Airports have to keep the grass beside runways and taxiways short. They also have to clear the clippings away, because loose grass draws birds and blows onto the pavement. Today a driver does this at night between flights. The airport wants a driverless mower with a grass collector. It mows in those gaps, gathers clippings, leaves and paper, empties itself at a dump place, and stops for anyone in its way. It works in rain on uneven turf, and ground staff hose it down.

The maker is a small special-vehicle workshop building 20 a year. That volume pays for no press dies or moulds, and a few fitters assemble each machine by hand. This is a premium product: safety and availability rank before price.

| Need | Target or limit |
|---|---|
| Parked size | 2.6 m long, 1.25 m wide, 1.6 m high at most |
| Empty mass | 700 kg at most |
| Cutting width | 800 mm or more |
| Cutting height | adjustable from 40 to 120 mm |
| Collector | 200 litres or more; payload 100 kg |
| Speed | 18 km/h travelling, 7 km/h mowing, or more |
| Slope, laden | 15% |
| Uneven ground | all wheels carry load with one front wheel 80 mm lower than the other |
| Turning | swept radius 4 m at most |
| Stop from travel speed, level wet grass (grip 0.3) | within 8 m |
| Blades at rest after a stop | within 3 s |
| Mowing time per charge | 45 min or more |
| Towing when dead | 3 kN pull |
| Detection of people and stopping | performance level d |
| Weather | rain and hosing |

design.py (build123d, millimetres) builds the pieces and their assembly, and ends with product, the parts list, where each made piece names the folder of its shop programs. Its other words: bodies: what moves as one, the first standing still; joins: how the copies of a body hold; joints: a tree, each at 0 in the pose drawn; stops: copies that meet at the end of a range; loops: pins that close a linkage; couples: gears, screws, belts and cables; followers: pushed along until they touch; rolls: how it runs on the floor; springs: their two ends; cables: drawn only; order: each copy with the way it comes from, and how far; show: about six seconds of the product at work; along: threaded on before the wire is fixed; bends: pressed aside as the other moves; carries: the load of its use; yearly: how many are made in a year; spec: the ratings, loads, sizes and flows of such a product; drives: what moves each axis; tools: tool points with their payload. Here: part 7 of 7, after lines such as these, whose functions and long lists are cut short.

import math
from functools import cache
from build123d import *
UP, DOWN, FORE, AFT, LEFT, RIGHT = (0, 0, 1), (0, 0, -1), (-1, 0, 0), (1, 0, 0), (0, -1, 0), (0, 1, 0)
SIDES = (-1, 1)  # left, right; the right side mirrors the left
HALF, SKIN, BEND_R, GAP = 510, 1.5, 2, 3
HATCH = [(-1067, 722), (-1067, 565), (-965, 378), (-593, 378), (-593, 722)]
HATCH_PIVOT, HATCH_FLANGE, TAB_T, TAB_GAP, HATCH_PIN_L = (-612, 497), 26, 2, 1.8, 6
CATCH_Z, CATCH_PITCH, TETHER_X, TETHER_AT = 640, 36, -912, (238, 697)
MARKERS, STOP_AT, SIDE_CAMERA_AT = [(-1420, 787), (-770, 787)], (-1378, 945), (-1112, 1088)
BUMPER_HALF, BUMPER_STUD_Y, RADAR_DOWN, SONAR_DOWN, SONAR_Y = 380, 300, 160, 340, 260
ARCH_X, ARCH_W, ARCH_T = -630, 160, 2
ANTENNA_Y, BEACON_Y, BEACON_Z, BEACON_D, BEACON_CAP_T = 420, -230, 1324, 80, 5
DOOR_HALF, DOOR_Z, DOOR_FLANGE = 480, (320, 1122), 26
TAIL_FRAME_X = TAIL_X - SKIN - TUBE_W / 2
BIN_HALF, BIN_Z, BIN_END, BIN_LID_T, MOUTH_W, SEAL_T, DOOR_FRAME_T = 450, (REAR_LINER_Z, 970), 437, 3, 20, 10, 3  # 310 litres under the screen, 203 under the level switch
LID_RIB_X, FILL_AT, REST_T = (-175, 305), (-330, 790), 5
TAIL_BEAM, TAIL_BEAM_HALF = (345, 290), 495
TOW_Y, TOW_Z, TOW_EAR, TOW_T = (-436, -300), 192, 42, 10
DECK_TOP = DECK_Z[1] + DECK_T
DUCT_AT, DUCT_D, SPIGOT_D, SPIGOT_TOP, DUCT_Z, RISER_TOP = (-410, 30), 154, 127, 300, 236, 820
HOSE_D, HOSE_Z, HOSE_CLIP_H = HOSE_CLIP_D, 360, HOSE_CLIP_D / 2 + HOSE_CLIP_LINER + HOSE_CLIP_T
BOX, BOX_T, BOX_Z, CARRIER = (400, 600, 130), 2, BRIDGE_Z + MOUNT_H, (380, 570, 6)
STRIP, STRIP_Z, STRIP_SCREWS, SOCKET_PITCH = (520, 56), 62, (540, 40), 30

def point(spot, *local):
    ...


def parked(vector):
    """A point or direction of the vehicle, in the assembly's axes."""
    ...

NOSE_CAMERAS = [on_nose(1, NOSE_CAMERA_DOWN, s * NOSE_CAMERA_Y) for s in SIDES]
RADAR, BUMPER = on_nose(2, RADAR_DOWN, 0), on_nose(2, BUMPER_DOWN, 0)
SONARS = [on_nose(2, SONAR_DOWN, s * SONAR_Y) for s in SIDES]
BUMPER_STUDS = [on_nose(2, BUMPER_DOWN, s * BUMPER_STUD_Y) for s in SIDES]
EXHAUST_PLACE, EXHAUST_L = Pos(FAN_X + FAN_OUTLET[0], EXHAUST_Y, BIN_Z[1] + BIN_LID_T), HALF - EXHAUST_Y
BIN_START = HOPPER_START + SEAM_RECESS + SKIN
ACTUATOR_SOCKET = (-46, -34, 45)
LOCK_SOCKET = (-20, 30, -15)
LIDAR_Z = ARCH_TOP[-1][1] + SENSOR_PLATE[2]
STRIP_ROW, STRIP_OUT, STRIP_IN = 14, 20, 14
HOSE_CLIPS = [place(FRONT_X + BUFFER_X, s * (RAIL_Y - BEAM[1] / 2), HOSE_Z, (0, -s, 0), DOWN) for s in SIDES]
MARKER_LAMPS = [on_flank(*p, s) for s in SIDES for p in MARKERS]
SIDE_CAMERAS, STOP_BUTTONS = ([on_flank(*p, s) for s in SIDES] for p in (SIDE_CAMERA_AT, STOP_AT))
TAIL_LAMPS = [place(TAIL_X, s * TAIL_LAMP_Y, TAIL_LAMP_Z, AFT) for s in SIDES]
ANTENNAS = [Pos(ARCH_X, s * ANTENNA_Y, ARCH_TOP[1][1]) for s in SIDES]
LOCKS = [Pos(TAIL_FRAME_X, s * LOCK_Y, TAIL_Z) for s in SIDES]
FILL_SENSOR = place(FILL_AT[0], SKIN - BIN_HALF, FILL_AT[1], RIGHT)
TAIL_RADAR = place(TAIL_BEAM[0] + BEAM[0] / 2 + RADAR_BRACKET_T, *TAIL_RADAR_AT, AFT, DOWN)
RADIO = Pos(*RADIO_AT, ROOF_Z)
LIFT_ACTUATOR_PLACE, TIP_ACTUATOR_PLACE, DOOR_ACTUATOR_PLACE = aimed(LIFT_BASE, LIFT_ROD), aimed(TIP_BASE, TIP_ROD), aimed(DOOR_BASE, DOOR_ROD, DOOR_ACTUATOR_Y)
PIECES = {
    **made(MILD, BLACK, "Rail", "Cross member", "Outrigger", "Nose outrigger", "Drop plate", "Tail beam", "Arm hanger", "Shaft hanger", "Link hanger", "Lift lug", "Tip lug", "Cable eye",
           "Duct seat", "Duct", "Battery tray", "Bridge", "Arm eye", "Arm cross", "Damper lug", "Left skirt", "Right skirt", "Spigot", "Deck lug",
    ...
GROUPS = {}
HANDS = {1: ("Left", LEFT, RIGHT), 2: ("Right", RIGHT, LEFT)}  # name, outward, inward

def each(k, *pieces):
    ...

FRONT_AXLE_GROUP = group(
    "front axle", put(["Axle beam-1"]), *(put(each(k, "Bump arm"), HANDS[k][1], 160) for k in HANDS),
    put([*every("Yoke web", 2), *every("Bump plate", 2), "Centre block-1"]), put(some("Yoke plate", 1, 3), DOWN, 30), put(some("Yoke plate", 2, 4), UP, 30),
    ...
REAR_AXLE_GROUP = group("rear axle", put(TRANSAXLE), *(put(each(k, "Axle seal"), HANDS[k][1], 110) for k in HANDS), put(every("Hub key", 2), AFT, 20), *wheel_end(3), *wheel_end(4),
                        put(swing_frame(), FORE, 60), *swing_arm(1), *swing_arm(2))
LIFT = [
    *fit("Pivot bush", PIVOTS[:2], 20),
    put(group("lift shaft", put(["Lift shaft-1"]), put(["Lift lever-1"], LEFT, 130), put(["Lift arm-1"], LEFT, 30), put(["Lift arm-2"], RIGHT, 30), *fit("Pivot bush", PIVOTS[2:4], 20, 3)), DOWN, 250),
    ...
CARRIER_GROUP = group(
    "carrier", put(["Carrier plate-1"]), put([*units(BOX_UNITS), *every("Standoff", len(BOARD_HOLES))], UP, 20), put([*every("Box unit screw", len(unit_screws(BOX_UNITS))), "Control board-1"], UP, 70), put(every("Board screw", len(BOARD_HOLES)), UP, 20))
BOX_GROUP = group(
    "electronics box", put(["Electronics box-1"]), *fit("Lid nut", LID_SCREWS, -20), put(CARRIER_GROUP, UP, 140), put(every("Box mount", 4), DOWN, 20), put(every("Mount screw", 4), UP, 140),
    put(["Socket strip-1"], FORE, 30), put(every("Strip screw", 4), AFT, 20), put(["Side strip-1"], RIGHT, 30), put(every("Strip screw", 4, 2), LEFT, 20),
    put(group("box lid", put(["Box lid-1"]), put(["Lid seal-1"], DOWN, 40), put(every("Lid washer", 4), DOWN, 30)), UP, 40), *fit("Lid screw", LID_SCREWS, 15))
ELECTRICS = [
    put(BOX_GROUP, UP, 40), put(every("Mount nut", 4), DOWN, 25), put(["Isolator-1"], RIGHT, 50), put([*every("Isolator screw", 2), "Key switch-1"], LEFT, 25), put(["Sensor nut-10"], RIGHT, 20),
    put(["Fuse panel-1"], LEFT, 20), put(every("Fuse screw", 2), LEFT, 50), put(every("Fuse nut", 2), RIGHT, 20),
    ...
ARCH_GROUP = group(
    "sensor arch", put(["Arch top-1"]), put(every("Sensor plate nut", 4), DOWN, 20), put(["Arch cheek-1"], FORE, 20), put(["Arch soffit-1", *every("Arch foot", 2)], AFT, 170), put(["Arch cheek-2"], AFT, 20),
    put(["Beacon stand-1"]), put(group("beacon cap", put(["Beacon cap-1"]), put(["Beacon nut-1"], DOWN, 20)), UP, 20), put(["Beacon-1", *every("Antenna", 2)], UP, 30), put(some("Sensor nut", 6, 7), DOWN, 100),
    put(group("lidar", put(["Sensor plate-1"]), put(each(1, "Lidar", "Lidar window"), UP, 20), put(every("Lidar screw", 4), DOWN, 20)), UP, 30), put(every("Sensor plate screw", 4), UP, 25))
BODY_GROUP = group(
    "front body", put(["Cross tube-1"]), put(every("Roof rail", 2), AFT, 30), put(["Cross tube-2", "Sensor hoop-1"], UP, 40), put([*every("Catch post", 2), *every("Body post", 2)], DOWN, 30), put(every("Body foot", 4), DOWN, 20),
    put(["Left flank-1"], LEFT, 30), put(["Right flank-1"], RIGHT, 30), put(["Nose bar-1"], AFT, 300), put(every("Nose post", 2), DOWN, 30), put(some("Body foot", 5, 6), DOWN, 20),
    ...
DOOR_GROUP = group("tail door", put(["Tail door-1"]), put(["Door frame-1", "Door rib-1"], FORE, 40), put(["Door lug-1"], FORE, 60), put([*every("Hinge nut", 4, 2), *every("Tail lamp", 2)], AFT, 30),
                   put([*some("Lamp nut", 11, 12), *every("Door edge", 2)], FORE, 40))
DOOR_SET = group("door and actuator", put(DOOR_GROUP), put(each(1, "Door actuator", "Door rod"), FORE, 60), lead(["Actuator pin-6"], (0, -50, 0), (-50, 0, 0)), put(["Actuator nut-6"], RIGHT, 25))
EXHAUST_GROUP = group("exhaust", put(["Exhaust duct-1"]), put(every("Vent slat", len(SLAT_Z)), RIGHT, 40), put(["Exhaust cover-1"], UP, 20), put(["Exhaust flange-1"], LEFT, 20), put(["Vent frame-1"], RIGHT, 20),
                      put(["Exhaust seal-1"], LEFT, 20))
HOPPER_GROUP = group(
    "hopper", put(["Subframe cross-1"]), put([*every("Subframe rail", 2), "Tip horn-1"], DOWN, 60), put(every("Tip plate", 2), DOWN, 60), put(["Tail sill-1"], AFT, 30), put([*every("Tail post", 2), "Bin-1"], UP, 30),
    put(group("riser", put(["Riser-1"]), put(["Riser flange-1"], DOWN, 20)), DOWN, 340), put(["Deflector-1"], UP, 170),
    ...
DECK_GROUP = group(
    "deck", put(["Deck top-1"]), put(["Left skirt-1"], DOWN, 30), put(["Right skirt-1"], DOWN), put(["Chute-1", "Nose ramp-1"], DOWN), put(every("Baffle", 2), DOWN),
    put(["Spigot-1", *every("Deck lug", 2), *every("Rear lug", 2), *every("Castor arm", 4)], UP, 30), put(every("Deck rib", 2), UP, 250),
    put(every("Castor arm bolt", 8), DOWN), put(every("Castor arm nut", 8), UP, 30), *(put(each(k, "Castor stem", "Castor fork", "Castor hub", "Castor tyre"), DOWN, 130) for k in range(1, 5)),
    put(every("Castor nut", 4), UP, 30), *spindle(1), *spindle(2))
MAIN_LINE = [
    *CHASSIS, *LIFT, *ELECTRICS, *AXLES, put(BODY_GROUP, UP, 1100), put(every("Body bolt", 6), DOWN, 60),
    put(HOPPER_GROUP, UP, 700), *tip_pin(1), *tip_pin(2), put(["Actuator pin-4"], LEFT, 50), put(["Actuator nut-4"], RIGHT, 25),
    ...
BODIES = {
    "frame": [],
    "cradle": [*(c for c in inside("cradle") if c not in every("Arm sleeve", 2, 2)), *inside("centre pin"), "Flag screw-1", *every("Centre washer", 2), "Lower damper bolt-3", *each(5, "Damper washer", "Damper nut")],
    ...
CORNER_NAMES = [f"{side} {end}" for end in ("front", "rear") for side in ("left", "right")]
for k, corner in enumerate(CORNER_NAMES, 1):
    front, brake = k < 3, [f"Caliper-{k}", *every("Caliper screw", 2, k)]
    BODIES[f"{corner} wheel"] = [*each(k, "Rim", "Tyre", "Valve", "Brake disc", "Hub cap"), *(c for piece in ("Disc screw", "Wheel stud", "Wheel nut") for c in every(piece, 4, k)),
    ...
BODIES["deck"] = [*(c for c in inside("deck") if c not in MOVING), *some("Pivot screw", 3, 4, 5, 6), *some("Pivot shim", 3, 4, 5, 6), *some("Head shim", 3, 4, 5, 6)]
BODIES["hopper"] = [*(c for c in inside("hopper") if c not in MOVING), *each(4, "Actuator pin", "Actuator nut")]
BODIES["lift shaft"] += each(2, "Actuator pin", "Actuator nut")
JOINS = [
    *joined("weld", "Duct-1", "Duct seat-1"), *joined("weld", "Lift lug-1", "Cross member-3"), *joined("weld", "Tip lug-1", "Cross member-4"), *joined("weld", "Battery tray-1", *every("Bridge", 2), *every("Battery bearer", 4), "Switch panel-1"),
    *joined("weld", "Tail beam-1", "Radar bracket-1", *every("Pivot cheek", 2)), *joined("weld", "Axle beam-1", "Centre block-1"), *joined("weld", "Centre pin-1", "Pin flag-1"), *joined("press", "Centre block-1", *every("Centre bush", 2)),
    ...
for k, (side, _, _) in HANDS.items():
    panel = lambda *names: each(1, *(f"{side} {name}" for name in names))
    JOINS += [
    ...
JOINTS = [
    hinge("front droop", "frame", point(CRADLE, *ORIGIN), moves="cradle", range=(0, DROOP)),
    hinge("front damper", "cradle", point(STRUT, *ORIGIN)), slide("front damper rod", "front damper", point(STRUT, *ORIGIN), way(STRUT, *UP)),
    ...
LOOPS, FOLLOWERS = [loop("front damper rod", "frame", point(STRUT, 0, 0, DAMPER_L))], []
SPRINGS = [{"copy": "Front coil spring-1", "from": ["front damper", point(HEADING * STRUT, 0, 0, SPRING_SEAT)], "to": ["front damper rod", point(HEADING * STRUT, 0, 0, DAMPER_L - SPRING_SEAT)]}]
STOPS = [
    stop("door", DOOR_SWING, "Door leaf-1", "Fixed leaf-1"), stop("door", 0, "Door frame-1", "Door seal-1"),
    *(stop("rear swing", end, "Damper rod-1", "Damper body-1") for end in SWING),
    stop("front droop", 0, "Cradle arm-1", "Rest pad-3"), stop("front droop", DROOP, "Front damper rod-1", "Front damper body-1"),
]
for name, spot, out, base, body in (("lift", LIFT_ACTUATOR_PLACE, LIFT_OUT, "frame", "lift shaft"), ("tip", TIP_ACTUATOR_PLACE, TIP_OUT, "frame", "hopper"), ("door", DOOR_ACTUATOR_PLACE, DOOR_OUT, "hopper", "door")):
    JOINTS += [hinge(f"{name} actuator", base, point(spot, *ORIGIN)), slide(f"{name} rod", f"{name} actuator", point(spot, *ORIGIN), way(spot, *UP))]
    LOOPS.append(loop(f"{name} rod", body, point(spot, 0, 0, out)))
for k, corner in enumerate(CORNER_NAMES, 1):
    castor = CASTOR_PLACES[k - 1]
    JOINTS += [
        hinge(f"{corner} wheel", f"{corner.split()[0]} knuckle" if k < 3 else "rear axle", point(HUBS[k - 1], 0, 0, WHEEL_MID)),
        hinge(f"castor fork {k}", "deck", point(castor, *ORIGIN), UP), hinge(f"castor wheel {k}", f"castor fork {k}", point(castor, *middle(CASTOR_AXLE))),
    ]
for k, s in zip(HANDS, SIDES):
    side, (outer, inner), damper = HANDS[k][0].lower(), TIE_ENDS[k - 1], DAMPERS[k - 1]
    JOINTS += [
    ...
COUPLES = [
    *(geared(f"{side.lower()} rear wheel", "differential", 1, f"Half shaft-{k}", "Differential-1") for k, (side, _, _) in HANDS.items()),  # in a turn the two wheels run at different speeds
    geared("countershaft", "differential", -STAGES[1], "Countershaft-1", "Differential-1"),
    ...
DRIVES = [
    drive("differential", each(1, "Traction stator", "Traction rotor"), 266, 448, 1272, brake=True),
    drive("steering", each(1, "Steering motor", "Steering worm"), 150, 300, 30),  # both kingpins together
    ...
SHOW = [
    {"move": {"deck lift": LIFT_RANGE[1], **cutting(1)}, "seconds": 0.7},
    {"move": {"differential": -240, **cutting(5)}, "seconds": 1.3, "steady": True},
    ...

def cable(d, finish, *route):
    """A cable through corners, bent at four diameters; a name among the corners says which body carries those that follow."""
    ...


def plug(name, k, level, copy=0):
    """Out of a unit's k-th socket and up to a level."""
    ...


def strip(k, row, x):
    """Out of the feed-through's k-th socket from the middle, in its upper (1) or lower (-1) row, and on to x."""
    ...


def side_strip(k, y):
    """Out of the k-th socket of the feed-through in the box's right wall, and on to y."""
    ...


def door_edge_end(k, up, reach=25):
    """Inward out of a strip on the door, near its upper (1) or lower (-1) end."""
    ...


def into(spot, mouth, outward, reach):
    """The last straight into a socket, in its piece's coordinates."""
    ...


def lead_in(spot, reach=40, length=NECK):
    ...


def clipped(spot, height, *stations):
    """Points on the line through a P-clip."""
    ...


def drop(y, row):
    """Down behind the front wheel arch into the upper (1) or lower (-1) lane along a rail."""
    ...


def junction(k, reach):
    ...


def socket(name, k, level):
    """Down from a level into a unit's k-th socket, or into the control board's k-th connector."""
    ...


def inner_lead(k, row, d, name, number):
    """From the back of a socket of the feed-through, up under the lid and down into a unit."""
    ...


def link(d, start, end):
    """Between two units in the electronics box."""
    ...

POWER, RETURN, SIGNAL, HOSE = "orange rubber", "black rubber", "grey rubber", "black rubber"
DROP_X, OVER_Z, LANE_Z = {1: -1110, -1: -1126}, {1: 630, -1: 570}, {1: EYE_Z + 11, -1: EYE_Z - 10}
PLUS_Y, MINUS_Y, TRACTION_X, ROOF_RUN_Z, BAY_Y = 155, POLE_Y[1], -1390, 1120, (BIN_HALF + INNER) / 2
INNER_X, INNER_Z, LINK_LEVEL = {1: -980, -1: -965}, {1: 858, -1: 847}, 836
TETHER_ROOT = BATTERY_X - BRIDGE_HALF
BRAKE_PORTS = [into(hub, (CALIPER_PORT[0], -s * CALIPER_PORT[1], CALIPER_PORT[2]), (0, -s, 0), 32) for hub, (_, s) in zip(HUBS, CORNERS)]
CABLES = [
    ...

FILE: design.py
    cable(5, SIGNAL, *strip(2, -1, -1140), (-1140, -222, 740), (DROP_X[-1], -222, OVER_Z[-1]), (DROP_X[-1], -222, LANE_Z[-1]), (200, -222, LANE_Z[-1]), *lead_in(TAIL_RADAR, 80)),
    cable(4, SIGNAL, "hopper", *into(LOCKS[0], LOCK_SOCKET, FORE, 18)[::-1], (404, -300, 360), *junction(2, 50)),
    cable(4, SIGNAL, "hopper", *into(LOCKS[1], LOCK_SOCKET, FORE, 18)[::-1], (404, 340, 360), (TAIL_FRAME_X, 260, 400), (TAIL_FRAME_X, -310, 400), *junction(3, 35)),
    # the door's leads are clipped to its rib, near the hinge line, and hang in a bow from there
    cable(4, SIGNAL, "door", *lead_in(TAIL_LAMPS[0], 24)[::-1], (408, -300, 1110), "hopper", (385, -370, 1020), (375, -450, 1065), (370, -BAY_Y, 990), *junction(6, 205)),
    cable(4, SIGNAL, "door", *lead_in(TAIL_LAMPS[1], 24)[::-1], (408, 230, 1110), "hopper", (385, 160, 1020), (375, 80, 1065), (330, 0, 980), (330, -420, 980), (350, -BAY_Y, 980), *junction(5, 205)),
    cable(4, SIGNAL, "door", *door_edge_end(0, 1), (408, -410, 1110), "hopper", (395, -330, 1020), (360, -290, 1050), (345, -340, 990), (390, -BAY_Y + 12, 995), (390, -BAY_Y, 890), *junction(7, 205)),
    cable(3, SIGNAL, "door", *door_edge_end(0, -1), *((TAIL_FRAME_X, s * 400, DOOR_Z[0] + 25) for s in SIDES), *door_edge_end(1, -1)[::-1]),
    cable(6, SIGNAL, "door actuator", *into(DOOR_ACTUATOR_PLACE, ACTUATOR_SOCKET, LEFT, 60)[::-1], "hopper", (200, -BAY_Y, 1030), (330, -BAY_Y, 890), *junction(4, 205)),
    cable(4, SIGNAL, "hopper", *lead_in(FILL_SENSOR, 25)[::-1], (350, -490, FILL_AT[1]), *junction(1, 217)),

    # brake hoses; those to the front wheels drop ahead of the power plate, clear of every edge, are clipped to the buffer posts, and stand in a bow that droop and lock draw out
    *(cable(HOSE_D, HOSE, *plug("Brake pump", k, level), (-1752, 147 * s, level), (-1752, 147 * s, HOSE_Z), *clipped(HOSE_CLIPS[k], HOSE_CLIP_H, -40 * s, 75 * s), (-1535, 228 * s, HOSE_Z), (-1525, 232 * s, 430),
            f"{side} knuckle", (-1455, 285 * s, 430), (-1480, 305 * s, 324), *BRAKE_PORTS[k])
      for k, (side, s, level) in enumerate((("left", -1, 630), ("right", 1, 655)))),
    cable(HOSE_D, HOSE, *plug("Brake pump", 2, 600), (-1260, -264, 600), *drop(-264, -1), (-72, -264, LANE_Z[-1]), "rear axle", (-50, -320, 324), *BRAKE_PORTS[2]),
    cable(HOSE_D, HOSE, *plug("Brake pump", 3, 660), (-1180, 100, 660), (-1180, 290, 660), (-1180, 290, OVER_Z[-1]), *drop(264, -1), (-72, 264, LANE_Z[-1]), "rear axle", (-50, 320, 324), *BRAKE_PORTS[3]),

    # nose, roof and sensor arch
    cable(5, SIGNAL, *strip(0, 1, -1660), *lead_in(RADAR, 60)),
    cable(4, SIGNAL, *strip(-1, -1, -1600), (-1745, -BUMPER_STUD_Y, 700), (-1745, -BUMPER_STUD_Y, 380), *lead_in(BUMPER_STUDS[0], 50)),
    cable(6, SIGNAL, *strip(5, 1, -1090), (-1090, 150, ROOF_RUN_Z), (-683, 404, ROOF_RUN_Z), (-683, 404, 1235), (-650, 330, 1235), (ARCH_X, 60, 1322), *lead_in(Pos(ARCH_X, 0, LIDAR_Z), 32, 10)),

    cable(4, SIGNAL, *strip(-5, 1, -1090), (-1090, -150, ROOF_RUN_Z), (-683, -404, ROOF_RUN_Z), (-683, -404, 1235), (-650, -330, 1235), *lead_in(Pos(ARCH_X, BEACON_Y, BEACON_Z + BEACON_CAP_T), 44)),
    *(cable(4, RETURN, *strip(k, row, x), (x, k * SOCKET_PITCH, ROOF_RUN_Z - 20), *lead_in(RADIO * Pos(0, 3 * row), 74)) for k, row, x in ((8, 1, -1075), (6, -1, -1100))),

    # in the electronics box: each socket of the feed-through goes on to the unit that its outer lead belongs to
    *(inner_lead(k, 1, 4, "Computer", n) for n, k in enumerate((-4, -1, 1, 4))),  # side and nose cameras
    *(inner_lead(k, row, 4, "Router", n) for n, (k, row) in enumerate(((-6, 1), (6, 1), (8, 1), (6, -1)))),  # satellite, 5G and stop-radio antennas
    inner_lead(5, 1, 5, "Ethernet switch", 0),  # lidar
    *(inner_lead(k, row, 4, "Safety relay", n) for n, (k, row) in enumerate(((-3, 1), (3, 1), (-1, -1), (0, 1), (2, -1), (1, -1), (5, -1), (8, -1), (-8, 1), (-6, -1), (-8, -1)))),  # stop buttons, contact edge, radars, contactors, spindle brakes, key, hopper
    *(cable(4, SIGNAL, *side_strip(k, 260), (side_strip(k, 260)[0][0], 260, INNER_Z[-1]), *socket("Safety relay", n, INNER_Z[-1])) for n, k in enumerate(range(-2, 3), 15)),
    *(inner_lead(k, -1, 7, "Actuator driver", n) for n, k in enumerate((-2, -3, -6))),  # lift, tip and door actuators
    cable(6, POWER, *strip(-4, -1, -935), (-935, -4 * SOCKET_PITCH, LINK_LEVEL), (INNER_X[1], -5 * SOCKET_PITCH, LINK_LEVEL), *strip(-5, -1, INNER_X[1])[::-1]),  # the brake pump's 24 V
    *(inner_lead(k, -1, 4, "Control board", 0) for k in (-5, 0, 3, 4)),  # CAN of brake pump, motor controllers, steering and battery
    *(inner_lead(k, row, 4, "Control board", 1) for k, row in ((-7, 1), (7, 1), (-2, 1), (2, 1), (-5, 1), (-7, -1), (7, -1), (-6, -1))),  # lamps, beacon, ultrasonic sensors, bolts
    inner_lead(-6, -1, 4, "Computer", 4),  # tail cameras
    *(inner_lead(-4, -1, *end) for end in ((5, "Computer", 6), (4, "Router", 4), (4, "Ethernet switch", 3), (5, "Safety relay", 11), (7, "Actuator driver", 3), (5, "Control board", 0))),  # the other 24 V branches
    link(5, ("Computer", 7), ("Ethernet switch", 1)), link(5, ("Router", 6), ("Ethernet switch", 2)),
    link(4, ("Router", 5), ("Safety relay", 12)), link(4, ("Safety relay", 13), ("Actuator driver", 4)),  # radio stop, safe-off
    *(link(4, start, ("Control board", n)) for n, start in enumerate((("Safety relay", 14), ("Computer", 5), ("Inertial unit", 0), ("Actuator driver", 5)), 2)),
]
for k, s in enumerate(SIDES):
    CABLES += [
        cable(4, SIGNAL, *strip(7 * s, 1, -1060), (-1060, 420 * s, BOX_Z + STRIP_Z + STRIP_ROW), *lead_in(MARKER_LAMPS[2 * k + 1], 74)),
        cable(4, RETURN, *strip(6 * s, 1, -1075), (-1075, 180 * s, ROOF_RUN_Z), (-673, 416 * s, ROOF_RUN_Z), (-673, 416 * s, 1222), *lead_in(ANTENNAS[k], 28)),
        cable(4, SIGNAL, *strip(4 * s, 1, SIDE_CAMERA_AT[0]), *lead_in(SIDE_CAMERAS[k], 374)),
        cable(5, SIGNAL, *strip(3 * s, 1, -1150), (-1150, 90 * s, STOP_AT[1]), *lead_in(STOP_BUTTONS[k], 50, 36)),
        cable(4, SIGNAL, *strip(2 * s, 1, -1350), *lead_in(MARKER_LAMPS[2 * k])),
        cable(4, SIGNAL, *strip(s, 1, -1560), *lead_in(NOSE_CAMERAS[k], 60)),
        cable(4, SIGNAL, *strip(7 * s, -1, -1600), (-1735, SONAR_Y * s, 700), *lead_in(SONARS[k], 95)),
        cable(3, "stainless steel", (TETHER_ROOT, s * TETHER_AT[0], TETHER_AT[1]), *((x, s * y, TETHER_AT[1]) for x, y in ((-900, TETHER_AT[0]), (-690, 300), (-690, 390), (TETHER_X, 430))),
              f"{HANDS[k + 1][0].lower()} hatch", *((TETHER_X, s * HATCH_PIVOT[1], z) for z in (TETHER_AT[1], HATCH[0][1] - GAP))),  # the hatch's tether, slack on the battery
    ]

product = {
    "name": "Driverless airfield mower with grass collector",
    "yearly": 20,
    "pieces": PIECES,
    "bodies": BODIES,
    "joins": JOINS,
    "joints": JOINTS,
    "stops": STOPS,
    "loops": LOOPS,
    "couples": COUPLES,
    "springs": SPRINGS,
    "followers": FOLLOWERS,
    "bends": [["Duct cuff-1", "Spigot-1"], *(each(k, *pair) for pair in (("Bump rubber", "Damper body"), ("Axle buffer", "Bump plate")) for k in HANDS)],  # the cuff's lip follows the spigot as the links swing it fore and aft
    "rolls": {"along": parked(FORE), "wheels": [[f"{corner} wheel", f"Tyre-{k}"] for k, corner in enumerate(CORNER_NAMES, 1)], "driven_by": "left rear wheel"},
    "drives": DRIVES,
    "tools": [{"on": "Bin-1", "at": parked(((BIN_START + BIN_END) / 2, 0, sum(BIN_Z) / 2)), "payload_kg": 100}],
    "carries": [{"on": ["Bin-1"], "newtons": 1000}],
    "cables": CABLES,
    "order": [*({"group": name, "steps": steps} for name, steps in GROUPS.items()), *MAIN_LINE],
    "show": SHOW,
    "spec": {
        "grams": 640000,
        "volts": 51.2,
        "loads": [{"on": "Tow loop-1", "newtons": 3000, "way": parked(AFT), "at": parked((TAIL_BEAM[0], sum(TOW_Y) / 2, TOW_Z + TOW_T / 2))}],
        "flows": [{"of": "air", "bar": 0.028, "in": parked((*DUCT_AT, DECK_TOP + 10)), "out": parked(point(EXHAUST_PLACE, 0, EXHAUST_L - 10, 10))}],
    },
}
